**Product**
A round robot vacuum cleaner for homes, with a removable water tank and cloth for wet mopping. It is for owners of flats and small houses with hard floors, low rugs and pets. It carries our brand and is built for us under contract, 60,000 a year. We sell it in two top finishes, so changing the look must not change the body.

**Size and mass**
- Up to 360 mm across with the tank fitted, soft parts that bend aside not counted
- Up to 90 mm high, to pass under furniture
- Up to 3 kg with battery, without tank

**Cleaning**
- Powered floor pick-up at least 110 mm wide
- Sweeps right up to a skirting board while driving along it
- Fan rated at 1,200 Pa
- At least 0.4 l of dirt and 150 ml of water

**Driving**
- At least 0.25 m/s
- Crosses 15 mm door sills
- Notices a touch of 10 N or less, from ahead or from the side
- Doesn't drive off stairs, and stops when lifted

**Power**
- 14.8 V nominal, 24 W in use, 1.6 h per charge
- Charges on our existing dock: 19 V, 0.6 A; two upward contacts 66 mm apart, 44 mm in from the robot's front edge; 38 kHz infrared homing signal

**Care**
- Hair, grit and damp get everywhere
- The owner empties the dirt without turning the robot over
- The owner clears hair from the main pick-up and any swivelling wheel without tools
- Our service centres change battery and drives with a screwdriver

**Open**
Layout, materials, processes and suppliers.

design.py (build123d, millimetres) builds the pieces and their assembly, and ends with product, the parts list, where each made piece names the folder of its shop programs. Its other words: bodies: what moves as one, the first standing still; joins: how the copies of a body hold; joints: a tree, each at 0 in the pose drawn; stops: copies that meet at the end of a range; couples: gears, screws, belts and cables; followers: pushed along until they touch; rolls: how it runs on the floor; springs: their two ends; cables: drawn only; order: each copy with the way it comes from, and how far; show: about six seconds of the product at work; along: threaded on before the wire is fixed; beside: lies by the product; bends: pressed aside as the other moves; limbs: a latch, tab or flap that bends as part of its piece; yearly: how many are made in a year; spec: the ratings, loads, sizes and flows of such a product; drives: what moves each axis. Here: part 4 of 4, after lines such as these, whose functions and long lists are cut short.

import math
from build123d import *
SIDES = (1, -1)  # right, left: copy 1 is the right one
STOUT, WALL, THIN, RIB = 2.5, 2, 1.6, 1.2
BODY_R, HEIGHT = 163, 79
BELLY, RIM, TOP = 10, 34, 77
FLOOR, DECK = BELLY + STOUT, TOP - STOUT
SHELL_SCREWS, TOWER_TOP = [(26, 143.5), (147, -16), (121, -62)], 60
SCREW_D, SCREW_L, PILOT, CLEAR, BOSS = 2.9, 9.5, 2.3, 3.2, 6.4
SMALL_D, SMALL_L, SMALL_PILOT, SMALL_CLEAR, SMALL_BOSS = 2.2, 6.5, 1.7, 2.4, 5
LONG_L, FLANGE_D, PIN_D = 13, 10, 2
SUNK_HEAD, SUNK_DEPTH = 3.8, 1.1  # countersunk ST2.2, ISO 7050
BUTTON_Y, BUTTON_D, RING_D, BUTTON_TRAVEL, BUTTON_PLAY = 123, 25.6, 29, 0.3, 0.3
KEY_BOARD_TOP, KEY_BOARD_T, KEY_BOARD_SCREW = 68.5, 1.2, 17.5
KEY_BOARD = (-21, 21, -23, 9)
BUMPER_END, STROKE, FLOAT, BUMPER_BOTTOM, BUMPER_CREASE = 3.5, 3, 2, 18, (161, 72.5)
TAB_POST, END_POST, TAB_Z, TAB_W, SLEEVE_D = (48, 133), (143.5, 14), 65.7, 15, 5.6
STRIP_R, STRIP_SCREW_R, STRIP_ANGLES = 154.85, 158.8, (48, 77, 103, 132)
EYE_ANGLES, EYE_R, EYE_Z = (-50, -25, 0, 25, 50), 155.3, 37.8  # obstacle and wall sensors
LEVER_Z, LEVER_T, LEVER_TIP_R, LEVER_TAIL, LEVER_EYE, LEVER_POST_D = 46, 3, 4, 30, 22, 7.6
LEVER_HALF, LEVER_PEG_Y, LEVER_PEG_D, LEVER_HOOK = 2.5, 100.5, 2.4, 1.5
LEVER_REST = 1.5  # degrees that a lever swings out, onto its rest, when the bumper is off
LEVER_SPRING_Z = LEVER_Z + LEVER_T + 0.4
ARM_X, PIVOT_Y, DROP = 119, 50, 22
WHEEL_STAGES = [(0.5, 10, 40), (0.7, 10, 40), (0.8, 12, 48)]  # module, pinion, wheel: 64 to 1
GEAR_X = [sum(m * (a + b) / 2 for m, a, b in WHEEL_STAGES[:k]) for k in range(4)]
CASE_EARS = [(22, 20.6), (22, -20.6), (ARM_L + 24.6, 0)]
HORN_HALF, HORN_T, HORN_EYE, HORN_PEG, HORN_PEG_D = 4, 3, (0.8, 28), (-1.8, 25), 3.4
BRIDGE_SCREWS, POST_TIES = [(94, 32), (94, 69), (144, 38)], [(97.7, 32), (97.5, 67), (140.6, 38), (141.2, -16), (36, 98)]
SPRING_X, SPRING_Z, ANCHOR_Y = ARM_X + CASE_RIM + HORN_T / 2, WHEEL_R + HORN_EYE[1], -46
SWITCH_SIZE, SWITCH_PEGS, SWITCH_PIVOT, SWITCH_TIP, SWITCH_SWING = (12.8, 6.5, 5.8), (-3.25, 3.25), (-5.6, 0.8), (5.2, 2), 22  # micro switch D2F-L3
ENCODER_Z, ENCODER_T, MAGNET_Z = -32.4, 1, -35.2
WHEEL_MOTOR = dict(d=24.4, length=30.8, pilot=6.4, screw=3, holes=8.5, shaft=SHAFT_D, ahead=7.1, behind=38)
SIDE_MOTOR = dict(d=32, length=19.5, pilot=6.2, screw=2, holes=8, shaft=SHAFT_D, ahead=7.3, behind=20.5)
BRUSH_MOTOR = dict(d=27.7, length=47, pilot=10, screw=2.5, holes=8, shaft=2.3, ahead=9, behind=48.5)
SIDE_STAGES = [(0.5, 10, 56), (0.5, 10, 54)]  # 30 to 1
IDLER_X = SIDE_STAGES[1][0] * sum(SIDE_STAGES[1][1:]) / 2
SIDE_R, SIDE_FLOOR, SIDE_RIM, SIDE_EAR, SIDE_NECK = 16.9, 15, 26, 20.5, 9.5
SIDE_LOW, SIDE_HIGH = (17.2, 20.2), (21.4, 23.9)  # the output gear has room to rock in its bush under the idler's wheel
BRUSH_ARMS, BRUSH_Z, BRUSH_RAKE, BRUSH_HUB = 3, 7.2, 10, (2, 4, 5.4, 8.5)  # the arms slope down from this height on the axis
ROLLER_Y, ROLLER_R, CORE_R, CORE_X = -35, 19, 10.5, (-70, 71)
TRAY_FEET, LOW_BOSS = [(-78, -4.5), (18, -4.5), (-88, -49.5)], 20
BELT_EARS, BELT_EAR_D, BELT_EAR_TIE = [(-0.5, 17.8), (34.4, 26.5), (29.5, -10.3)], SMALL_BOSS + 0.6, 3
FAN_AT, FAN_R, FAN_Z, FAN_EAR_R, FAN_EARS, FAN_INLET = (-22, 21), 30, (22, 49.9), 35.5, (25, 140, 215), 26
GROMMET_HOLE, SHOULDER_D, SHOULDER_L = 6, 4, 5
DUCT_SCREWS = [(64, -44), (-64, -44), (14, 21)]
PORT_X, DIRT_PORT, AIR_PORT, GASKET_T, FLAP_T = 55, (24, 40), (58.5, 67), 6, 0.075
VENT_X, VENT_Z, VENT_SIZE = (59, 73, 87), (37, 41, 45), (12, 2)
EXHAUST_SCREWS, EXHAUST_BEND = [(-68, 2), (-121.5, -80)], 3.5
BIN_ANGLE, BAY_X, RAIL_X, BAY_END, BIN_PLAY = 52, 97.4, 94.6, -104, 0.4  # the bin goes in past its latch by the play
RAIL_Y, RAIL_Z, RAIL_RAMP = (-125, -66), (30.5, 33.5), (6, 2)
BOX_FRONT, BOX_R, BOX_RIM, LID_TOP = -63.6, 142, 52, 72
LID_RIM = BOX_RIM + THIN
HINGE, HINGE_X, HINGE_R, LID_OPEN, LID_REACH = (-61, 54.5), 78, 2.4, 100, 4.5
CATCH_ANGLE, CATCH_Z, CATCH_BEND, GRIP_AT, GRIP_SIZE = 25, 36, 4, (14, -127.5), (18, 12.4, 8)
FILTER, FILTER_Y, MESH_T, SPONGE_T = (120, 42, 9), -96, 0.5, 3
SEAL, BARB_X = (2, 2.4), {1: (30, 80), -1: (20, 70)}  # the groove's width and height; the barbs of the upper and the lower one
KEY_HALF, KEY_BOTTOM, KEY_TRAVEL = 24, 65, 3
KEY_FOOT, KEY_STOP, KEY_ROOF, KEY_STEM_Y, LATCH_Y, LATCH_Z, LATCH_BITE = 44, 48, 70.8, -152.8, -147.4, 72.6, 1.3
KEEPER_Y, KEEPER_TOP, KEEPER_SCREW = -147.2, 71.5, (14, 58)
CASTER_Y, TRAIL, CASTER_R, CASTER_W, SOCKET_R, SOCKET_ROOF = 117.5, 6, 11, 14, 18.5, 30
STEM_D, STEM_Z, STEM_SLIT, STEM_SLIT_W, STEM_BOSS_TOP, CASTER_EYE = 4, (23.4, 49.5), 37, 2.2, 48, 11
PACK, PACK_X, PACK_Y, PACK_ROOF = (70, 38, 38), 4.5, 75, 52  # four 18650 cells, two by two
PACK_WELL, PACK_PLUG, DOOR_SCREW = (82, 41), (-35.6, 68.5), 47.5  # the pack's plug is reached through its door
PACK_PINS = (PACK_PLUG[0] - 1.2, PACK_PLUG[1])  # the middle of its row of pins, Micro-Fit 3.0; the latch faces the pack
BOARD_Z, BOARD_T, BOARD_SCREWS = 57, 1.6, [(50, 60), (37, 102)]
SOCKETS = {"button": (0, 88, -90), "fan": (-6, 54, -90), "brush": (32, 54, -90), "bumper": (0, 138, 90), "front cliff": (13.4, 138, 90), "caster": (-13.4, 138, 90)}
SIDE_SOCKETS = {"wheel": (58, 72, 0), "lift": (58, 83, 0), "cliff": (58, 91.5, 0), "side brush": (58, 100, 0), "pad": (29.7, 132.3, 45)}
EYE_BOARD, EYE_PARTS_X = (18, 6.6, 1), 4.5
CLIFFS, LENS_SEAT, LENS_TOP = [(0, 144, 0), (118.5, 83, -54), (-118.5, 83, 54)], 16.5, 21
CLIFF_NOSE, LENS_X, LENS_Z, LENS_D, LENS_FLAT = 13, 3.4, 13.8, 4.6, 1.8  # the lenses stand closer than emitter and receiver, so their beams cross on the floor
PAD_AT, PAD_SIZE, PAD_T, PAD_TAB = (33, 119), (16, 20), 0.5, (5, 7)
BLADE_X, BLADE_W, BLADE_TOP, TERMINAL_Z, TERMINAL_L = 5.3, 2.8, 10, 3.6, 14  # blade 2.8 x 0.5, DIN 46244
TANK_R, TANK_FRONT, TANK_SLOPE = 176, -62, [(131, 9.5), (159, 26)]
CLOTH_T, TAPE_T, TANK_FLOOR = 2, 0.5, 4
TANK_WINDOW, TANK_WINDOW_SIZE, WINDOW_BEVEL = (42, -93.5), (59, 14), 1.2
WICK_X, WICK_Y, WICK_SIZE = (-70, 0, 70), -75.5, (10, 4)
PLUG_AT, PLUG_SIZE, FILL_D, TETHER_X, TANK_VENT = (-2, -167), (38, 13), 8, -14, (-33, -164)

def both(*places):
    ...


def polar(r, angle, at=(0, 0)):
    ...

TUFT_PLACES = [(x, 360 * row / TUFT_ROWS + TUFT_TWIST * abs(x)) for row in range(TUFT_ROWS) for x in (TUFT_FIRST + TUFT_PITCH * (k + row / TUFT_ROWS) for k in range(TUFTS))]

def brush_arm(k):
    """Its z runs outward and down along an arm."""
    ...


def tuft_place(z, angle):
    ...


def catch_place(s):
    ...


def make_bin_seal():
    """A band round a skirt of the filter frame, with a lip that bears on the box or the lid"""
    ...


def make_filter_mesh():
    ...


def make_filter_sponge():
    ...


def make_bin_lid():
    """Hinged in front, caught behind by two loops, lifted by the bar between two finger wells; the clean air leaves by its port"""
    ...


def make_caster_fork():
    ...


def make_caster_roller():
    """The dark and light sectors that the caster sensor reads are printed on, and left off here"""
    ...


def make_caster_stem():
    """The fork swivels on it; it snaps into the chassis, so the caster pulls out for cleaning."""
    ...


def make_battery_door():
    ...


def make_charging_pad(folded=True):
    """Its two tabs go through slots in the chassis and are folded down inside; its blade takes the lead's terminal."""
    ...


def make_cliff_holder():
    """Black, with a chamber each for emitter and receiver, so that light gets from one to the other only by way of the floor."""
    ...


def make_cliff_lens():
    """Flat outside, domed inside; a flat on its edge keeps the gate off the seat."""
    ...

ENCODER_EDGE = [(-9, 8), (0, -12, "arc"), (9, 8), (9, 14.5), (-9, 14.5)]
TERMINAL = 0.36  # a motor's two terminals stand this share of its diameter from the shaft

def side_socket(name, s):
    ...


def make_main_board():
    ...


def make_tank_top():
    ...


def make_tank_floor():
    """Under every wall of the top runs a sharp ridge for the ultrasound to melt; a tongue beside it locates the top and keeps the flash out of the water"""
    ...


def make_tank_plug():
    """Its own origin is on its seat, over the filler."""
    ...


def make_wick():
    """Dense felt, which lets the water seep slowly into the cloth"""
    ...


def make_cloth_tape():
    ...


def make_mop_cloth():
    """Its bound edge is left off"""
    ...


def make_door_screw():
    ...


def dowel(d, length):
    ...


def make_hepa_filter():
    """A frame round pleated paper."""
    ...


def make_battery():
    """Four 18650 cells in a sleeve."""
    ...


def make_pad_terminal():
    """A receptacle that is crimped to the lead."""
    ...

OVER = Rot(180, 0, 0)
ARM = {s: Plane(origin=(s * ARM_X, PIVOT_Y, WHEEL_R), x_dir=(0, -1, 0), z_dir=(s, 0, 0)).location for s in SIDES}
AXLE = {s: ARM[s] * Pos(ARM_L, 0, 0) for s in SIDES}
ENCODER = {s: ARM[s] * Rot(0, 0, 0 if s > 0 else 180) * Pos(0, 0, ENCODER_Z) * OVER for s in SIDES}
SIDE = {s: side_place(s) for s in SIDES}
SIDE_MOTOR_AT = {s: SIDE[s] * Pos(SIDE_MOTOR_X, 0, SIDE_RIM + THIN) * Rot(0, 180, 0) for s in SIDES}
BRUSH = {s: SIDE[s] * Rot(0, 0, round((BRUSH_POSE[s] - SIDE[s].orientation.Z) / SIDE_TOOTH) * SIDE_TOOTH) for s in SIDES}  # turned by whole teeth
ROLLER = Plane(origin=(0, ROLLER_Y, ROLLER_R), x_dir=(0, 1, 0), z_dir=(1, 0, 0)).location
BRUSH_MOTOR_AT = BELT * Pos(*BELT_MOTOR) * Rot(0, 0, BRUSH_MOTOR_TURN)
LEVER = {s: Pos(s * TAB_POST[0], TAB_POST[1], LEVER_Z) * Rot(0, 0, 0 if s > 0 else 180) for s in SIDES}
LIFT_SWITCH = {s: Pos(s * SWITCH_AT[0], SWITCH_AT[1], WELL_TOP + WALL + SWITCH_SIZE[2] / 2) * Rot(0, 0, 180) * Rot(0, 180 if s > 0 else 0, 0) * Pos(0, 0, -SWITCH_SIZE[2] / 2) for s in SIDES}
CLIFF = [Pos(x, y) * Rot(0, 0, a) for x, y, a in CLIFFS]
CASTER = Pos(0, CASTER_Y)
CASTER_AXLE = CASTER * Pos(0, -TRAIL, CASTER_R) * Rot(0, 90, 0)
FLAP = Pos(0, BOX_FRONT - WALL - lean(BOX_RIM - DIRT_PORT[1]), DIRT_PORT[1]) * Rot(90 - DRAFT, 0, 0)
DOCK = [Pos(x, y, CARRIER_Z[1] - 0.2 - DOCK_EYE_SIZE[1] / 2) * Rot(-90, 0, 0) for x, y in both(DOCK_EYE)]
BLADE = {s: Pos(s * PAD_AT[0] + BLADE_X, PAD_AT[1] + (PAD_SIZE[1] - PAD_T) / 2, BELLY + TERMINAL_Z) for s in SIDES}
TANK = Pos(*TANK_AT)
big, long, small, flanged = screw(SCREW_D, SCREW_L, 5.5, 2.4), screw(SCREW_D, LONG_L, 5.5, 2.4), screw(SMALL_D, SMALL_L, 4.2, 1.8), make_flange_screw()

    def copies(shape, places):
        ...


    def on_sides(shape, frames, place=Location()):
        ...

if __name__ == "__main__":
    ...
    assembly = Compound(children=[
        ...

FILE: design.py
        *copies(make_bin_seal(), [Pos(0, 0, z) for z in (BOX_RIM - SEAL[1] / 2, LID_RIM + SEAL[1] / 2)]),  # Bin seal
        Pos(0, FILTER_Y, LID_RIM) * make_filter_mesh(),  # Filter mesh-1
        Pos(0, FILTER_Y, LID_RIM + MESH_T) * make_filter_sponge(),  # Filter sponge-1
        Pos(0, FILTER_Y, LID_RIM + MESH_T + SPONGE_T) * make_hepa_filter(),  # HEPA filter-1
        Location() * make_bin_lid(),  # Bin lid-1
        *copies(dowel(PIN_D, 16), [Pos(s * HINGE_X - 8, *HINGE) * Rot(0, 90, 0) for s in SIDES]),  # Lid pin
        CASTER * make_caster_fork(),  # Caster fork-1
        CASTER * make_caster_stem(),  # Caster stem-1
        CASTER_AXLE * make_caster_roller(),  # Caster roller-1
        CASTER_AXLE * Pos(0, 0, -10) * dowel(PIN_D, 20),  # Caster axle-1
        *copies(make_cliff_holder(), CLIFF),  # Cliff holder
        *copies(make_cliff_lens(), [c * Pos(s * LENS_X, 0, LENS_Z) for c in CLIFF for s in SIDES]),  # Cliff lens
        *copies(make_charging_pad(), [Pos(x, y, BELLY) for x, y in both(PAD_AT)]),  # Charging pad
        *on_sides(make_pad_terminal(), BLADE),  # Pad terminal
        Pos(PACK_X, PACK_Y, PACK_ROOF - PACK[2] - 0.2) * make_battery(),  # Battery-1
        Pos(0, PACK_Y, BELLY) * make_battery_door(),  # Battery door-1
        *copies(make_door_screw(), [Pos(s * DOOR_SCREW, PACK_Y, BELLY) * OVER for s in SIDES]),  # Door screw
        Pos(0, 0, BOARD_Z) * make_main_board(),  # Main board-1
        *copies(big, [Pos(x, y, BOARD_Z + BOARD_T) for x, y in both(*BOARD_SCREWS)]),  # Board screw
        TANK * make_tank_top(),  # Tank top-1
        TANK * make_tank_floor(),  # Tank floor-1
        TANK * Pos(*PLUG_AT, TANK_SLOPE[1][1] - 0.8) * make_tank_plug(),  # Tank plug-1
        *copies(make_wick(), [TANK * Pos(x, WICK_Y, CLOTH_T) for x in WICK_X]),  # Wick
        *copies(make_cloth_tape(), [TANK * Pos(x, y, CLOTH_T) for x, y in both(TANK_WINDOW)]),  # Cloth tape
        TANK * make_mop_cloth(),  # Mop cloth-1
    ])


# ---------------------------------------------------------------- product
GREY, BLACK, WHITE = "#55585b plastic", "#1d1e20 plastic", "#eeeae0 plastic"
BLOWER = "brushless fan motor with centrifugal blower, 14.8 V 12 W, 15000 rpm, 1200 Pa, with speed output"
HANDS = [(1, 1, "right"), (2, -1, "left")]  # copy number, side, name
X, Y, Z, DOWN, BACK = [1, 0, 0], [0, 1, 0], [0, 0, 1], [0, 0, -1], [0, -1, 0]


def made(material, finish, *names, **more):
    return {name: {"folder": name.lower().replace(" ", "_"), "material": material, "finish": finish, **more} for name in names}


def bought(what, *names, **more):
    return {name: {"bought": what, **more} for name in names}


def motor_unit(name, what, grams, screw, holes, **_):
    pitch = {2: 0.4, 2.5: 0.45, 3: 0.5}[screw]
    threads = [{"male": False, "d": screw, "pitch": pitch, "from": [0, s * holes, 0], "to": [0, s * holes, -4.5]} for s in SIDES]
    return {**bought(what, name, grams=grams, material="steel", finish="zinc steel", threads=threads), **bought(what, name + " shaft", grams=0.9, material="steel", finish="steel")}


def cutting(start=0, length=SCREW_L, d=SCREW_D, pitch=1.3):
    return [{"male": True, "d": d, "pitch": -pitch, "from": [0, 0, -start], "to": [0, 0, -length]}]


def named(name, *numbers):
    return [f"{name}-{n}" for n in numbers]


def share(name, k, count):
    """The k-th lot of a piece's copies."""
    return named(name, *range((k - 1) * count + 1, k * count + 1))


def at(place, *offset):
    return [round(v, 3) for v in (place * Pos(*offset)).position]


def way(place, *direction):
    return [round(v, 4) for v in (place * Pos(*direction)).position - place.position]


def put(names, source=None, travel=30, **more):
    return {"put": [names] if isinstance(names, str) else names, **({"from": source, "travel": travel} if source else {}), **more}


def group(name, *steps):
    return {"group": name, "steps": list(steps)}


def hinge(name, on, place, axis, **more):
    return {"name": name, "type": "hinge", "on": on, "moves": name, "at": place, "axis": axis, **more}


def slide(name, on, place, axis, travel, **more):
    return {"name": name, "type": "slide", "on": on, "moves": name, "at": place, "axis": axis, "range": travel, **more}


def mesh(follows, drive, stage, *between):
    return {"follows": follows, "drive": drive, "ratio": -stage[2] / stage[1], "between": list(between)}


ROLLER_TUFTS = share("Roller tuft", 1, len(TUFT_PLACES))
WINDOW_EYES = share("Infrared board", 1, len(EYE_ANGLES))
CLIFF_EYES = named("Infrared board", *range(len(EYE_ANGLES) + 1, len(EYE_ANGLES) + len(CLIFFS) + 1))
CASTER_SENSOR = f"Infrared board-{len(EYE_ANGLES) + len(CLIFFS) + 1}"
TANK_COPIES = ["Tank top-1", "Tank floor-1", "Tank plug-1", *share("Wick", 1, len(WICK_X)), *named("Cloth tape", 1, 2), "Mop cloth-1"]

bodies = {
    "frame": ["Chassis-1"],
    "button": ["Button-1", "Button switch stem-1"],
    "bumper": ["Bumper-1", "Bumper strip-1", "Sensor window-1", "Sensor carrier-1", *WINDOW_EYES, *named("Dock receiver", 1, 2), *share("Strip screw", 1, len(STRIP_ANGLES))],
    "roller": ["Roller core-1", "Roller plug-1", "Roller socket-1", "Roller pin-1", "Roller pulley-1", *ROLLER_TUFTS],
    "brush rotor": ["Brush motor shaft-1", "Motor pulley-1"],
    "fan": ["Fan impeller-1"],
    "caster swivel": ["Caster fork-1", "Caster axle-1"],
    "caster wheel": ["Caster roller-1"],
    "bin": ["Dust box-1", "Inlet flap-1", "Bin fascia-1", "Key keeper-1", *named("Keeper screw", 1, 2), "Key spring-1", "Filter frame-1", *named("Bin seal", 1, 2), "Filter mesh-1", "Filter sponge-1", "HEPA filter-1", *named("Lid pin", 1, 2)],
    "bin key": ["Bin key-1"],
    "bin lid": ["Bin lid-1"],
    "tank": TANK_COPIES,
}
joints = [
    slide("button", "frame", [0, BUTTON_Y, DECK], DOWN, [-BUTTON_PLAY, BUTTON_TRAVEL]),
    slide("bumper", "frame", [0, TAB_POST[1], TAB_Z], BACK, [0, STROKE]),  # a knock from one side also shifts it sideways by up to 2 mm
    hinge("roller", "frame", at(ROLLER, 0, 0, 0), [-1, 0, 0]),  # its underside sweeps back toward the scraper
    hinge("brush rotor", "frame", at(BRUSH_MOTOR_AT, 0, 0, 0), [-1, 0, 0]),
    hinge("fan", "frame", [*FAN_AT, FAN_Z[0]], Z),
    hinge("caster swivel", "frame", [0, CASTER_Y, SOCKET_ROOF - 3], Z, holds_by="load"),
    hinge("caster wheel", "caster swivel", at(CASTER_AXLE, 0, 0, 0), X),
    slide("bin", "frame", [0, BOX_FRONT, RAIL_Z[1]], BACK, [-BIN_PLAY, 110], comes_out=True, after={"bin key": KEY_TRAVEL}),
    slide("bin key", "bin", [0, KEY_STEM_Y, KEEPER_SCREW[1]], DOWN, [0, KEY_TRAVEL]),
    hinge("bin lid", "bin", [0, *HINGE], [-1, 0, 0], range=[0, LID_OPEN], after={"bin key": KEY_TRAVEL, "bin": 110, "right catch": CATCH_BEND, "left catch": CATCH_BEND}, holds_by="hand"),
    slide("tank", "frame", at(TANK, 0, TANK_FRONT, 0), BACK, [0, 200], loose=True),
]
# no finger bends the lid's catches: the ramps on the box's noses push them aside as the lid is pulled
limbs = [{"name": f"{hand} catch", "of": "Bin lid-1", "box": [[s * 60 - 9, -136, CATCH_Z - 4], [s * 60 + 9, -124, LID_RIM - 0.2]],
          "at": at(catch_place(s), 0, -BOX_R - 0.9, LID_RIM), "axis": way(catch_place(s), -1, 0, 0), "range": [0, CATCH_BEND]} for _, s, hand in HANDS]
limbs.append({"name": "inlet flap", "of": "Inlet flap-1", "box": [[-PORT_X - 3, DIRT_PORT[0] - DIRT_PORT[1] - 3, -1], [PORT_X + 3, 1, 1]], "at": at(FLAP, 0, 1, FLAP_T), "axis": [-1, 0, 0], "range": [0, 40]})
stops = [
    {"joint": "button", "at": -BUTTON_PLAY, "between": ["Button-1", "Top shell-1"]},
    {"joint": "button", "at": BUTTON_TRAVEL, "between": ["Button switch stem-1", "Button switch-1"]},
    {"joint": "bumper", "at": 0, "between": ["Bumper-1", "Chassis-1"]},
    {"joint": "bumper", "at": STROKE, "between": ["Bumper strip-1", "Chassis-1"]},
    {"joint": "bin", "at": -BIN_PLAY, "between": ["Dust box-1", "Chassis-1"]},
    {"joint": "bin key", "at": 0, "between": ["Bin key-1", "Key keeper-1"]},
    {"joint": "bin key", "at": KEY_TRAVEL, "between": ["Bin key-1", "Bin fascia-1"]},
    {"joint": "bin lid", "at": 0, "between": ["Bin lid-1", "Filter frame-1"]},
    {"joint": "bin lid", "at": LID_OPEN, "between": ["Bin lid-1", "Dust box-1"]},
]
couples = [{"follows": "brush rotor", "drive": "roller", "between": ["Motor pulley-1", "Roller pulley-1"], "belt": "Belt-1"}]
drives = [
    {"joint": "roller", "by": ["Brush motor-1", "Brush motor shaft-1"], "rated": 0.04, "peak": 0.15, "speed": 8000},
    {"joint": "fan", "by": ["Fan-1", "Fan impeller-1"], "rated": 0.005, "peak": 0.01, "speed": 90000},
]
springs = [{"copy": "Key spring-1", "from": ["bin", [0, KEY_STEM_Y, KEY_FOOT - KEY_TRAVEL]], "to": ["bin key", [0, KEY_STEM_Y, KEY_ROOF]]}]
joins = [
    ["Top plate-1", "Top shell-1", "glue"], ["Button ring-1", "Top shell-1", "glue"], ["Button switch-1", "Button board-1", "solder"],
    # the window's sensors are shut in their carrier; those for the floor lie in seats with a dab of hot-melt, which peels off when one is changed
    ["Sensor window-1", "Bumper-1", "glue"], ["Sensor carrier-1", "Sensor window-1", "glue"], [CASTER_SENSOR, "Chassis-1", "glue"],
    *[[copy, f"Cliff holder-{k}", "glue"] for k, eye in enumerate(CLIFF_EYES, 1) for copy in (eye, *share("Cliff lens", k, 2), "Chassis-1")],
    ["Big bush-5", "Belt case-1", "press"], ["Small bush-3", "Belt cover-1", "press"], ["Motor pulley-1", "Brush motor shaft-1", "press"],
    *[[tuft, "Roller core-1", "press"] for tuft in ROLLER_TUFTS],  # each is driven in with a wire staple
    ["Roller plug-1", "Roller core-1", "glue"], ["Roller socket-1", "Roller core-1", "glue"], ["Roller pin-1", "Roller plug-1", "press"], ["Roller bush-1", "Roller end cap-1", "press"],
    ["Brush guard-1", "Brush tray-1", "snap"], ["Brush guard-1", "Chassis-1", "snap"], ["Scraper-1", "Brush guard-1", "snap"],
    *[[grommet, "Fan-1", "snap"] for grommet in share("Fan grommet", 1, len(FAN_EARS))], ["Fan gasket-1", "Fan-1", "glue"],
    *[[seal, "Chassis-1", "glue"] for seal in ("Air gasket-1", "Duct gasket-1", "Dirt gasket-1")],
    ["Bin fascia-1", "Dust box-1", "weld"], ["Tank top-1", "Tank floor-1", "weld"],  # by ultrasound; the ridges on the fascia's ribs are left off
    ["Inlet flap-1", "Dust box-1", "glue"], ["HEPA filter-1", "Filter frame-1", "press"], *[[seal, "Filter frame-1", "snap"] for seal in named("Bin seal", 1, 2)],
    ["Caster stem-1", "Chassis-1", "snap"], ["Caster axle-1", "Caster fork-1", "press"],
    ["Tank plug-1", "Tank top-1", "press"], *[[wick, "Tank floor-1", "press"] for wick in share("Wick", 1, len(WICK_X))],
]
followers, modules = [], {}
for k, s, hand in HANDS:
    arm, wheel, brush, cover, bridge = f"{hand} arm", f"{hand} wheel", f"{hand} brush", f"{hand.title()} wheel cover-1", f"{hand.title()} wheel bridge-1"
    out, inward, lever_x = [s, 0, 0], [-s, 0, 0], s * (TAB_POST[0] - LEVER_EYE)
    bodies |= {
        arm: [f"Wheel case-{k}", cover, f"Wheel motor-{k}", f"Encoder board-{k}", f"Big bush-{k}", f"Small bush-{k}", *share("Wheel gear pin", k, 2), *share("Wheel motor screw", k, 2), *share("Wheel cover screw", k, len(CASE_EARS))],
        wheel: [f"Axle gear-{k}", f"Wheel hub-{k}", f"Tyre-{k}", f"Wheel screw-{k}"],
        f"{hand} second gear": [f"Second gear-{k}"],
        f"{hand} first gear": [f"First gear-{k}"],
        f"{hand} wheel rotor": [f"Wheel motor shaft-{k}", f"Motor pinion-{k}", f"Encoder magnet-{k}"],
        f"{hand} lift lever": [f"Lift switch lever-{k}"],
        brush: [f"Side output gear-{k}", f"Side brush hub-{k}", f"Side brush screw-{k}", f"Felt washer-{k}", *share("Side tuft", k, BRUSH_ARMS)],
        f"{hand} idler": [f"Side idler-{k}"],
        f"{hand} brush rotor": [f"Side motor shaft-{k}", f"Motor pinion-{k + 2}"],
        f"{hand} lever": [f"Bumper lever-{k}"],
    }
    joints += [
        hinge(arm, "frame", at(ARM[s], 0, 0, 0), X, range=[0, DROP], lifted=True, holds_by="load"),
        hinge(wheel, arm, at(AXLE[s], 0, 0, 0), [-1, 0, 0]),
        hinge(f"{hand} second gear", arm, at(ARM[s], GEAR_X[2], 0, 7), [-1, 0, 0]),
        hinge(f"{hand} first gear", arm, at(ARM[s], GEAR_X[1], 0, 7), [-1, 0, 0]),
        hinge(f"{hand} wheel rotor", arm, at(ARM[s], 0, 0, 0), [-1, 0, 0]),
        hinge(f"{hand} lift lever", "frame", at(LIFT_SWITCH[s], *SWITCH_PIVOT, SWITCH_SIZE[2] / 2), way(LIFT_SWITCH[s], 0, 0, 1), range=[0, SWITCH_SWING]),
        hinge(brush, "frame", at(SIDE[s], 0, 0, SIDE_FLOOR), [0, 0, s]),
        hinge(f"{hand} idler", "frame", at(SIDE[s], IDLER_X, 0, SIDE_HIGH[0]), [0, 0, s]),
        hinge(f"{hand} brush rotor", "frame", at(SIDE_MOTOR_AT[s], 0, 0, 0), [0, 0, s]),
        hinge(f"{hand} lever", "frame", at(LEVER[s], 0, 0, 5), [0, 0, -s], range=[-LEVER_REST, 6]),
    ]
    stops += [{"joint": arm, "at": 0, "between": [f"Wheel case-{k}", "Top shell-1"]}, {"joint": arm, "at": DROP, "between": [cover, bridge]},
              {"joint": f"{hand} lever", "at": -LEVER_REST, "between": [f"Bumper lever-{k}", "Chassis-1"]}]
    couples += [
        mesh(f"{hand} second gear", wheel, WHEEL_STAGES[2], f"Second gear-{k}", f"Axle gear-{k}"),
        mesh(f"{hand} first gear", f"{hand} second gear", WHEEL_STAGES[1], f"First gear-{k}", f"Second gear-{k}"),
        mesh(f"{hand} wheel rotor", f"{hand} first gear", WHEEL_STAGES[0], f"Motor pinion-{k}", f"First gear-{k}"),
        mesh(f"{hand} idler", brush, SIDE_STAGES[1], f"Side idler-{k}", f"Side output gear-{k}"),
        mesh(f"{hand} brush rotor", f"{hand} idler", SIDE_STAGES[0], f"Motor pinion-{k + 2}", f"Side idler-{k}"),
    ]
    followers += [
        {"joint": f"{hand} lever", "between": [f"Bumper lever-{k}", "Bumper-1"], "toward": -1},
        {"joint": f"{hand} lift lever", "between": [f"Lift switch lever-{k}", cover], "toward": -1},
    ]
    drives += [
        {"joint": wheel, "by": [f"Wheel motor-{k}", f"Wheel motor shaft-{k}"], "rated": 0.185, "peak": 0.6, "speed": 485},
        {"joint": brush, "by": [f"Side motor-{k}", f"Side motor shaft-{k}"], "rated": 0.035, "peak": 0.12, "speed": 900},
    ]
    springs += [
        {"copy": f"Wheel spring-{k}", "from": [arm, [s * SPRING_X, PIVOT_Y - HORN_EYE[0], SPRING_Z]], "to": ["frame", [s * SPRING_X, ANCHOR_Y, SPRING_Z]]},
        {"copy": f"Lever spring-{k}", "from": [f"{hand} lever", [lever_x, TAB_POST[1] + LEVER_HOOK, LEVER_SPRING_Z]], "to": ["frame", [lever_x, LEVER_PEG_Y - LEVER_HOOK, LEVER_SPRING_Z]]},
    ]
    joins += [
        [f"Big bush-{k}", f"Wheel case-{k}", "press"], [f"Small bush-{k}", cover, "press"], *[[pin, f"Wheel case-{k}", "press"] for pin in share("Wheel gear pin", k, 2)],
        [f"Motor pinion-{k}", f"Wheel motor shaft-{k}", "press"], [f"Encoder magnet-{k}", f"Wheel motor shaft-{k}", "press"], [f"Encoder board-{k}", f"Wheel motor-{k}", "solder"],
        [f"Tyre-{k}", f"Wheel hub-{k}", "overmould"], [f"Lift switch-{k}", bridge, "press"],
        [f"Big bush-{k + 2}", f"Side case-{k}", "press"], [f"Side gear pin-{k}", f"Side case-{k}", "press"], [f"Motor pinion-{k + 2}", f"Side motor shaft-{k}", "press"],
        *[[f"Side brush hub-{k}", tuft, "overmould"] for tuft in share("Side tuft", k, BRUSH_ARMS)],
        [f"Bumper sensor-{k}", "Main board-1", "solder"], [f"Charging pad-{k}", "Chassis-1", "stake"], [f"Pad terminal-{k}", f"Charging pad-{k}", "press"], [f"Lid pin-{k}", "Dust box-1", "press"],
        [f"Cloth tape-{k}", "Tank floor-1", "glue"], [f"Cloth tape-{k}", "Mop cloth-1", "sew"],  # the tape's hooks grip the cloth, which peels off for washing
    ]
    modules[hand] = [
        group(f"{hand} cover", put(cover), put(f"Small bush-{k}", inward)),
        group(f"{hand} tyre", put(f"Wheel hub-{k}"), put(f"Tyre-{k}", out)),  # the tyre is moulded on
        group(f"{hand} wheel module", put(f"Wheel case-{k}"), put([f"Big bush-{k}", *share("Wheel gear pin", k, 2)], out), put([f"Wheel motor-{k}", f"Wheel motor shaft-{k}"], inward, 50),
              put(share("Wheel motor screw", k, 2), out), put(f"Motor pinion-{k}", out), put(f"Encoder board-{k}", inward), put(f"Encoder magnet-{k}", inward),
              put(f"First gear-{k}", out), put(f"Axle gear-{k}", out, 40), put(f"Second gear-{k}", out), put(f"@{hand} cover", out), put(share("Wheel cover screw", k, len(CASE_EARS)), out),
              put(f"@{hand} tyre", inward, 50), put(f"Wheel screw-{k}", inward)),
        put(f"@{hand} wheel module", Z, 90),
        group(f"{hand} bridge", put(bridge), put([f"Lift switch-{k}", f"Lift switch lever-{k}"], Z)),
        put(f"@{hand} bridge", Z, 50), put(share("Bridge screw", k, len(BRIDGE_SCREWS)), Z), put(f"Wheel spring-{k}", Z),  # the spring is stretched and hooked in
        group(f"{hand} side motor", put(f"Side lid-{k}"), put([f"Side motor-{k}", f"Side motor shaft-{k}"], Z), put(share("Side motor screw", k, 2), DOWN), put(f"Motor pinion-{k + 2}", DOWN)),
        group(f"{hand} side gearbox", put(f"Side case-{k}"), put([f"Big bush-{k + 2}", f"Side gear pin-{k}"], Z), put(f"Side output gear-{k}", Z), put(f"Side idler-{k}", Z), put(f"@{hand} side motor", Z)),
        put(f"@{hand} side gearbox", Z, 80), put(share("Side gearbox screw", k, 2), Z, 60), put(f"Bumper lever-{k}", Z, 40), put(f"Lever spring-{k}", Z),
    ]
    modules[brush] = [  # the tufts lie in the mould when the hub is shot
        group(brush, put(f"Side brush hub-{k}"), *[put(tuft, way(BRUSH[s] * brush_arm(n).location, 0, 0, 1)) for n, tuft in enumerate(share("Side tuft", k, BRUSH_ARMS))]),
        put(f"Felt washer-{k}", DOWN), put(f"@{brush}", DOWN), put(f"Side brush screw-{k}", DOWN),
    ]

order = [
    put("Chassis-1"),
    *[step for k, eye in enumerate(CLIFF_EYES, 1) for step in (group(f"cliff sensor {k}", put(f"Cliff holder-{k}"), put(share("Cliff lens", k, 2), Z), put(eye, Z)), put(f"@cliff sensor {k}", Z, 70))],
    put(CASTER_SENSOR, Z, 70), put(named("Charging pad", 1, 2), DOWN), put(named("Pad terminal", 1, 2), Z, 70),
    put(["Air gasket-1", "Dirt gasket-1"], BACK, 90),

    group("belt", put("Motor pulley-1"), put("Belt-1", path=[way(BRUSH_MOTOR_AT, 20, 0, 0), way(BRUSH_MOTOR_AT, 0, 0, 20)])),
    group("belt cover", put("Belt cover-1"), put("Small bush-3", [-1, 0, 0])),
    group("belt drive", put("Belt case-1"), put("Big bush-5", X), put(["Brush motor-1", "Brush motor shaft-1"], [-1, 0, 0]), put(named("Brush motor screw", 1, 2), X),
          put("Roller pulley-1", X), put("@belt", X), put("@belt cover", X), put(share("Belt cover screw", 1, len(BELT_EARS)), X)),
    put("@belt drive", Z, 80), put("Brush tray-1", path=[[0, 0, 11], [0, 0, 70]]), put(share("Tray screw", 1, len(TRAY_FEET) + 1), Z, 60),
    put("Duct gasket-1", path=[[0, 2, 0], [0, 0, 30]]),
    *modules["right"], *modules["left"],
    group("fan", put(["Fan-1", "Fan impeller-1"]), put(share("Fan grommet", 1, len(FAN_EARS)), DOWN), put("Fan gasket-1", Z)),
    put("Exhaust duct-1", Z, 60), put("@fan", Z, 70), put(share("Fan screw", 1, len(FAN_EARS)), Z, 60), put("Exhaust cover-1", Z), put(share("Exhaust screw", 1, len(EXHAUST_SCREWS)), Z),
    group("duct", put("Duct base-1"), put("Duct hood-1", Z)),
    put("@duct", path=[[0, 2.5, 2.5], [0, 0, 30]]), put(share("Duct screw", 1, len(DUCT_SCREWS)), Z),  # it comes down clear of both gaskets, and is then pushed into them
    group("main board", put("Main board-1"), put(named("Bumper sensor", 1, 2), DOWN)),
    put("@main board", Z), put(share("Board screw", 1, 2 * len(BOARD_SCREWS)), Z),
    group("carrier", put("Sensor carrier-1"), put([*WINDOW_EYES, *named("Dock receiver", 1, 2)], Z)),
    group("window", put("Sensor window-1"), put("@carrier", BACK, 80)),
    group("bumper", put("Bumper-1"), put("@window", BACK, 100)),
    put("@bumper", path=[[0, 0, STOUT + 0.7], [0, 170, 0]]),  # it comes from ahead, pushes the levers off their rests and drops onto its posts
    put(share("Bumper screw", 1, 4), Z), put("Bumper strip-1", DOWN), put(share("Strip screw", 1, len(STRIP_ANGLES)), DOWN),
    group("key", put("Bin key-1"), put("Key spring-1", DOWN)),
    group("fascia", put("Bin fascia-1"), put("@key", Z, 40), put("Key keeper-1", Y), put(named("Keeper screw", 1, 2), Y)),
    group("filter", put("Filter frame-1"), put("Bin seal-1", DOWN), put("Bin seal-2", Z), put("Filter mesh-1", Z), put("Filter sponge-1", Z), put("HEPA filter-1", Z)),
    group("bin", put("Dust box-1"), put("Inlet flap-1", path=[[0, -5, 0], [0, 0, 40]]), put("@filter", Z), put("Bin lid-1", Z), put("Lid pin-1", X), put("Lid pin-2", [-1, 0, 0]), put("@fascia", BACK, 60)),
    put("@bin", BACK, 110),
    group("button board", put("Button board-1"), put(["Button switch-1", "Button switch stem-1"], Z)),
    group("top", put("Top shell-1"), put("Top plate-1", Z), put("Button ring-1", Z), put("Button-1", DOWN), put("@button board", DOWN), put(named("Button board screw", 1, 2), DOWN)),
    put("@top", Z, 60), put(share("Shell screw", 1, 2 * len(SHELL_SCREWS)), DOWN, 70),
    group("caster", put("Caster fork-1"), put("Caster stem-1", DOWN, 45), put("Caster roller-1", DOWN), put("Caster axle-1", X)), put("@caster", DOWN, 50),
    put("Battery-1", DOWN, 50), put("Battery door-1", DOWN), put(named("Door screw", 1, 2), DOWN),
    group("end cap", put("Roller end cap-1"), put("Roller bush-1", X)),
    group("roller", put("Roller core-1"), *[put(tuft, way(ROLLER * tuft_place(*place), 0, 0, 1), 15) for tuft, place in zip(ROLLER_TUFTS, TUFT_PLACES)],
          put("Roller socket-1", X), put("Roller plug-1", [-1, 0, 0]), put("Roller pin-1", [-1, 0, 0]), put("@end cap", [-1, 0, 0])),
    put("@roller", path=[[-5.6, 0, 0], [0, 0, -45]]),
    group("guard", put("Brush guard-1"), put("Scraper-1", DOWN)), put("@guard", DOWN),
    *modules["right brush"], *modules["left brush"],
    group("tank", put("Tank floor-1"), put(share("Wick", 1, len(WICK_X)), Z), put("Tank top-1", Z), put("Tank plug-1", Z), put(named("Cloth tape", 1, 2), DOWN), put("Mop cloth-1", DOWN)),
    put("@tank", Z, 100),
]


def cores(d, finishes, across, *corners):
    """Leads side by side, along straight runs between corners (body, x, y, z) and round bends. across: the way that they are spread at the start."""
    spots, across, spread = [Vector(*corner[1:]) for corner in corners], Vector(*across).normalized(), 1.1 * d * (len(finishes) - 1)
    runs = [(b - a).normalized() for a, b in zip(spots, spots[1:])]
    points = [(corners[0][0], spots[0], runs[0], across)]
    for (body, *_), spot, before, after in zip(corners[1:], spots[1:], runs, runs[1:]):
        angle, axis = before.get_angle(after), before.cross(after).normalized()
        cut = (BEND * d + spread / 2 * across.cross(axis).length) * math.tan(math.radians(angle) / 2)
        points.append((body, spot - before * cut, before, across))
        across = across.rotate(Axis((0, 0, 0), axis), angle)
        points.append((body, spot + after * cut, after, across))
    points.append((corners[-1][0], spots[-1], runs[-1], across))
    return [{"d": d, "finish": finish, "through": [[body, [round(v, 2) for v in spot + side * (1.1 * d * k - spread / 2)], [round(v, 3) for v in run]] for body, spot, run, side in points]}
            for k, finish in enumerate(finishes)]


def cable(d, finish, *corners):
    return cores(d, [finish], X, *corners)[0]


def on(body, *spots):
    return [(body, *spot) for spot in spots]


def into(socket, reach, aside=0):
    """The last run of a cable, into a socket of the main board."""
    x, y = polar(aside, socket[2] + 90, socket)
    return on("frame", (*polar(reach, socket[2], (x, y)), PLUG_Z), (x, y, PLUG_Z))


def along_bumper(r, angle, z):
    return (*polar(r, 90 - angle), z)


# Rails
#   14.8 V (12 to 16.8), 5 A fuse, Micro-Fit plug (8.5 A): from the battery pack and its protection board; 1.6 A in normal use, 1.8 A with the fan at full speed; the drives start one after another
#     a MOSFET on the main board is the main switch: the button or the dock closes it and the controller holds it; open, it leaves only the charger's few uA on the pack
#   3.3 V, 2 A: step-down converter behind that switch; controller, gyro, radio, encoders, lights, infrared receivers; switched for the infrared emitters
#   19 V, 0.6 A: from the dock through the two pads to a MAX1873T charger (16.8 V, 0.6 A), which needs no controller and so wakes a flat pack
# Loads and inputs, each with its cable to the main board; the 12 V motors are pulsed down from the pack's voltage
#   wheel motors, 0.3 A: DRV8870 bridges that limit to 0.92 A, for GH plugs of 1 A; five cores each, with the Hall encoder
#   main brush motor, 0.7 A: a DRV8870 bridge that limits to 2.2 A, for an XH plug of 3 A; two leads
#   side brush motors, 0.1 A (0.5 stalled): AO3400A switches with diodes and shunts; two leads each
#   fan, 0.8 A, or 0.6 A at 92% speed in normal use: its own driver; four cores, for supply, speed setting and speed pulses
#   lift switches: inputs, two leads each, on the contact that opens at the end of the drop; the controller then stops all drives
#   three cliff sensors, the caster sensor and five obstacle sensors: analogue inputs, each read with its emitter on and off; four cores each, drawn as one
#   two dock receivers: inputs; three cores each, drawn as one; the bumper's seven leads are one loom with crimped splices in its three supply cores
#   button and its two lights: five cores; the bumper sensors are soldered under the main board
BEND, PLUG_Z = 3.3, BOARD_Z + BOARD_T + 2.2  # a bend's radius in diameters
RED, DARK, PALE = "#c0281e plastic", "black rubber", "#d8d8d0 plastic"
EYE_PLUG = 2.9
cables = [
    # the pack's and the button's leads lie in loops, long enough to draw the pack or lift the shell and reach the plug
    *cores(1.5, [RED, PALE, DARK], Y, *on("frame", (PACK_X - PACK[0] / 2 + 0.5, PACK_Y + 9, 46), (PACK_PINS[0], PACK_Y + 9, 46), (PACK_PINS[0], PACK_Y + 9, 17), (*PACK_PINS, 17), (*PACK_PINS, BOARD_Z - 11))),
    *cores(1, [RED, PALE, PALE, PALE, DARK], X, *on("frame", (0, BUTTON_Y + KEY_BOARD[2], KEY_BOARD_TOP + 1.8), (0, 60, KEY_BOARD_TOP + 1.8), (0, 60, PLUG_Z + 0.6), (*SOCKETS["button"][:2], PLUG_Z + 0.6))),
    *cores(1.1, [RED, DARK, PALE, PALE], (*polar(1, 134), 0), *on("frame", (*polar(15.5, 44, FAN_AT), FAN_Z[0] - 3), (4, 46, FAN_Z[0] - 3), (4, 46, 48)), *into(SOCKETS["fan"], 7)),
    cable(1.2, PALE, *on("frame", at(CLIFF[0], 0, 0, LENS_TOP + EYE_PLUG), at(CLIFF[0], 0, 0, 30), (SOCKETS["front cliff"][0], 145, 45)), *into(SOCKETS["front cliff"], 7)),
    cable(1.2, PALE, *on("frame", *[at(CASTER, 0, -CASTER_EYE, z) for z in (SOCKET_ROOF + WALL + EYE_BOARD[2] + EYE_PLUG, 42)], (-18.5, 145, 42)), *into(SOCKETS["caster"], 7)),
]
for k, colour in zip(SIDES, (RED, DARK)):
    terminal = [at(BRUSH_MOTOR_AT, k * TERMINAL * BRUSH_MOTOR["d"], 0, -BRUSH_MOTOR["length"] - more) for more in (3.4, 11 - 2 * k)]
    cables.append(cable(1.2, colour, *on("frame", *terminal), *into(SOCKETS["brush"], 12, k)))
for k, s, hand in HANDS:
    tab = at(ENCODER[s], 0, ENCODER_EDGE[-1][1], ENCODER_T + 1.8)
    cables += [
        *cores(1, [RED, PALE, PALE, PALE, DARK], Y, (f"{hand} arm", *tab), *on("frame", (*tab[:2], 67), (tab[0], SIDE_SOCKETS["wheel"][1], 67)), *into(side_socket("wheel", s), 10)),
        cable(1.2, PALE, *on("frame", at(CLIFF[k], 0, 0, LENS_TOP + EYE_PLUG), at(CLIFF[k], 0, 0, 36)), *into(side_socket("cliff", s), 38)),
        cable(1, RED if s < 0 else DARK, *on("frame", at(BLADE[s], 0, 0, TERMINAL_L), at(BLADE[s], 0, 0, TERMINAL_L + 4), (s * 35, 139, 42)), *into(side_socket("pad", s), 8.5, 2 * s)),
    ]
    for side, colour in zip(SIDES, (RED, DARK)):
        leg = [at(LIFT_SWITCH[s], side * 5, SWITCH_SIZE[1] + more, SWITCH_SIZE[2] / 2) for more in (3, 7)]
        over = [(*leg[1][:2], 66), (leg[1][0], SIDE_SOCKETS["lift"][1] + side, 66)]  # up and forward, over the switch
        terminal = [at(SIDE_MOTOR_AT[s], side * TERMINAL * SIDE_MOTOR["d"], 0, -SIDE_MOTOR["length"] - more) for more in (3.4, 7 if side < 0 else 13.7)]
        detour = [(s * 67, 112, terminal[1][2])] * (side < 0)  # the inner terminal lies under the board
        cables += [cable(1, colour, *on("frame", *leg, *over), *into(side_socket("lift", s), 36, s * side)),
                   cable(1, colour, *on("frame", *terminal, *detour), *into(side_socket("side brush", s), 8, -s * side))]
for angle in EYE_ANGLES:
    s, rank = math.copysign(1, angle), abs(angle) / EYE_ANGLES[3]
    plug, z = EYE_R - EYE_BOARD[2] - EYE_PLUG, 52 + 1.5 * rank
    wall = [along_bumper(156.5, s * a, z) for a in (50, 37, 25, 14) if a <= abs(angle)] or [along_bumper(156.5, 0, z)]
    cables.append(cable(1, PALE, *on("bumper", along_bumper(plug, angle, EYE_Z), along_bumper(plug - 6, angle, EYE_Z), *wall), *into(SOCKETS["bumper"], 16 + rank if angle else 10, -s * (rank + 1) * 1.6 * bool(angle))))
for s, place in zip(SIDES, DOCK):
    cables.append(cable(1, DARK, *on("bumper", at(place, 0, 0, -3), at(place, 0, 0, -9), at(place, 0, -12, -6)), *into(SOCKETS["bumper"], 13, -s * 1.6)))


def cleaning(seconds):
    return {"right brush": 720 * seconds, "left brush": 720 * seconds, "roller": 1440 * seconds, "fan": 3600 * seconds}


product = {
    "name": "Round robot vacuum and mop",
    "yearly": 60000,
    "pieces": {
        **made("ABS", GREY, "Top shell", "Bumper", "Bin fascia", "Bin key"),
        **made("ABS", BLACK, "Chassis", "Bumper strip", "Wheel case", "Right wheel cover", "Left wheel cover", "Wheel hub", "Right wheel bridge", "Left wheel bridge", "Side case", "Side lid",
               "Brush tray", "Belt case", "Belt cover", "Duct base", "Duct hood", "Battery door", "Filter frame", "Exhaust duct", "Exhaust cover", "Sensor carrier", "Cliff holder", "Key keeper"),
        **made("ABS", "#3a3d40 plastic", "Dust box", "Brush guard", "Roller end cap"),
        **made("PC", "#3a3d40 plastic", "Bin lid"),
        **made("ABS", "#2f6fc0 plastic", "Roller core", "Roller plug", "Roller socket"),
        **made("PC", "#d4d4d4 plastic", "Top plate"),
        **made("PC", "#3c3e40 plastic", "Button"),
        **made("ABS", "chrome", "Button ring"),
        **made("PC", "#15090c plastic", "Sensor window"),
        **made("PC", "clear", "Cliff lens"),
        **made("acetal (POM)", WHITE, "Motor pinion", "Second gear", "Side output gear", "Roller pulley", "Bumper lever"),
        **made("PA6", WHITE, "First gear", "Axle gear", "Side idler"),
        **made("acetal (POM)", BLACK, "Caster fork", "Caster roller"),
        **made("TPE", "#38393b rubber", "Tyre", "Scraper"),
        **made("TPU", BLACK, "Side brush hub"),
        **made("felt", "grey felt", "Felt washer"),
        **made("felt", "white felt", "Wick"),
        **made("rubber EPDM", "black rubber", "Air gasket", "Dirt gasket", flexible=True),
        **made("foam", "black foam", "Duct gasket", "Fan gasket", "Filter sponge"),
        **made("fabric", "white fabric", "Filter mesh", "Cloth tape"),
        **made("fabric", "#3f74b0 fabric", "Mop cloth"),
        **made("PET", "clear", "Inlet flap", flexible=True),
        **made("ABS", "clear dark grey", "Tank top"),
        **made("ABS", "#3f6a9c plastic", "Tank floor"),
        **made("silicone", "white silicone", "Tank plug", "Bin seal"),
        **made("cold-heading steel C10C", "zinc steel", "Caster stem"),
        **made("brass C260", "nickel", "Charging pad", set=True),
        **made("spring steel", "zinc steel", "Wheel spring", "Lever spring", "Key spring"),
        **made("FR4", "green", "Main board", "Button board", "Infrared board", "Encoder board"),
        **motor_unit("Wheel motor", "brushed DC motor RF-370, 12 V 3 W, 5200 rpm, 4 mNm, with tail shaft", 51, **WHEEL_MOTOR),
        **motor_unit("Side motor", "brushed DC motor RF-500, 12 V 1 W, 4500 rpm, 1.5 mNm", 45, **SIDE_MOTOR),
        **motor_unit("Brush motor", "brushed DC motor RS-395, 12 V 9 W, 4200 rpm, 15 mNm", 95, **BRUSH_MOTOR),
        **bought(BLOWER, "Fan", grams=115, material="PBT", finish=BLACK),
        **bought(BLOWER, "Fan impeller", grams=15, material="PBT", finish=WHITE),
        **bought("Li-ion battery pack, 4 x 18650 in series, 14.8 V 3350 mAh, with protection board and thermistor", "Battery", grams=200, finish="#2a62b8 plastic"),
        **bought("micro switch D2F-01L3, 30 V 0.1 A", "Lift switch", grams=0.6, finish=BLACK), **bought("micro switch D2F-01L3, 30 V 0.1 A", "Lift switch lever", grams=0.1, finish="steel"),
        **bought("tactile switch 6 x 6 x 4.3, 24 V 50 mA", "Button switch", grams=0.2, finish=BLACK), **bought("tactile switch 6 x 6 x 4.3, 24 V 50 mA", "Button switch stem", grams=0.03, finish=BLACK),
        **bought("slotted photo interrupter, 3.6 mm gap", "Bumper sensor", grams=0.4, finish=BLACK),
        **bought("infrared receiver 38 kHz, 3.3 V", "Dock receiver", grams=0.3, finish=BLACK),
        **bought("crimp receptacle 2.8 x 0.5, DIN 46247", "Pad terminal", grams=0.3, material="brass", finish="nickel"),
        **bought("plastic-bonded ferrite encoder magnet 12 x 2.5, 8 poles", "Encoder magnet", grams=1.2, material="ferrite", finish="dark grey"),
        **bought("sintered bronze bush 8 x 11 x 6", "Big bush", grams=1.8, material="sintered bronze", finish="bronze"),
        **bought("sintered bronze bush 6 x 9 x 4", "Small bush", grams=1, material="sintered bronze", finish="bronze"),
        **bought("sintered bronze bush 3 x 6 x 5", "Roller bush", grams=0.7, material="sintered bronze", finish="bronze"),
        **bought("timing pulley S1.5M, 16 teeth, two flanges", "Motor pulley", grams=2.3, material="brass", finish="brass"),
        **bought("timing belt S1.5M 141, 4 wide", "Belt", grams=0.5, material="rubber", finish="black rubber"),
        **bought("rubber grommet, bore 4, for a 6 hole", "Fan grommet", grams=0.2, material="rubber", finish="black rubber"),
        **bought("pleated HEPA filter 120 x 42 x 9", "HEPA filter", grams=9, material="paper", finish="white"),
        **bought("nylon bristle tuft, 70 long", "Side tuft", grams=0.4, material="nylon bristles", finish="black", flexible=True),
        **bought("nylon bristle tuft, 14 long", "Roller tuft", grams=0.07, material="nylon bristles", finish="black"),
        **bought("TAPPING 2.9x9.5", "Shell screw", "Bridge screw", "Tray screw", "Board screw"), **bought("TAPPING 2.9x13", "Side gearbox screw", "Duct screw", "Exhaust screw"),
        **bought("shouldered tapping screw 2.9 x 13, shoulder 4 x 5", "Fan screw", grams=1.2, material="steel", finish="zinc steel", threads=cutting(SHOULDER_L, LONG_L)),
        **bought("TAPPING 2.2x6.5", "Button board screw", "Wheel cover screw", "Side brush screw", "Belt cover screw"), **bought("TAPPING 2.2x9.5", "Keeper screw"),
        **bought("flange head tapping screw 2.9 x 9.5", "Bumper screw", "Wheel screw", grams=1, material="steel", finish="zinc steel", threads=cutting()),
        **bought("countersunk tapping screw 2.9 x 9.5", "Door screw", grams=0.5, material="steel", finish="zinc steel", threads=cutting(1.5)),
        **bought("countersunk tapping screw 2.2 x 6.5", "Strip screw", grams=0.2, material="steel", finish="zinc steel", threads=cutting(SUNK_DEPTH, SMALL_L, SMALL_D, 0.8)),
        **bought("ISO7045 M3x5", "Wheel motor screw"), **bought("ISO7045 M2x4", "Side motor screw"), **bought("ISO7045 M2.5x5", "Brush motor screw"),  # each with a locking patch
        **bought("ISO2338 2x14", "Wheel gear pin"), **bought("ISO2338 2x12", "Side gear pin"),  # shut in by blind holes at both ends
        # a knurl at one end of these pins stands 0.1 proud and bites into the plastic; they are drawn plain
        **bought("knurled pin 2 x 16", "Lid pin", grams=0.4, material="stainless steel", finish="steel"), **bought("knurled pin 2 x 20", "Caster axle", grams=0.5, material="stainless steel", finish="steel"),
        **bought("knurled pin 3 x 16", "Roller pin", grams=0.9, material="stainless steel", finish="steel"),
    },
    "bodies": bodies,
    "joins": joins,
    "joints": joints,
    "stops": stops,
    "couples": couples,
    "followers": followers,
    "springs": springs,
    "drives": drives,
    "bends": [[tuft, wheel] for k in (1, 2) for tuft in share("Side tuft", k, BRUSH_ARMS) for wheel in ("Caster roller-1", f"Tyre-{k}", f"Wheel hub-{k}")]
             + [["Air gasket-1", "Bin lid-1"], ["Dirt gasket-1", "Dust box-1"]],
    "limbs": limbs,
    "rolls": {"along": Y, "wheels": [["right wheel", "Tyre-1"], ["left wheel", "Tyre-2"], ["caster wheel", "Caster roller-1"]]},
    "beside": TANK_COPIES,
    "cables": cables,
    "order": order,
    "show": [
        {"move": {"button": BUTTON_TRAVEL}, "seconds": 0.3},
        {"move": {"button": 0}, "seconds": 0.2},
        {"move": {"roll": 500, **cleaning(2)}, "seconds": 2, "steady": True},
        {"move": {"roll": 500 + STROKE, "bumper": STROKE, **cleaning(2.25)}, "seconds": 0.25, "steady": True},
        {"move": {"roll": 350, "bumper": 0, "caster swivel": 180, **cleaning(3)}, "seconds": 0.75, "steady": True},
        {"move": {"bin key": KEY_TRAVEL, "tank": 200}, "seconds": 0.6},
        {"move": {"bin": 110}, "seconds": 0.8},
        {"move": {"bin key": 0, "right catch": CATCH_BEND, "left catch": CATCH_BEND}, "seconds": 0.2},
        {"move": {"bin lid": LID_OPEN}, "seconds": 0.8},
    ],
    "spec": {"grams": 2400, "size": [None, None, HEIGHT], "volts": 14.8, "watts": 24, "run_hours": 1.6,
             "flows": [{"of": "air", "bar": 0.012, "in": [5, ROLLER_Y - 14, BELLY], "out": [0, FILTER_Y, BOX_RIM - 6], "open": {"inlet flap": 40}, "bore": 8},  # from the floor to the filter
                       {"of": "air", "bar": 0.012, "in": [0, BOX_FRONT - 5, sum(AIR_PORT) / 2], "out": [-VENT_X[1], -135, VENT_Z[1]], "bore": 8}]},  # from the filter through the fan to the vents
}
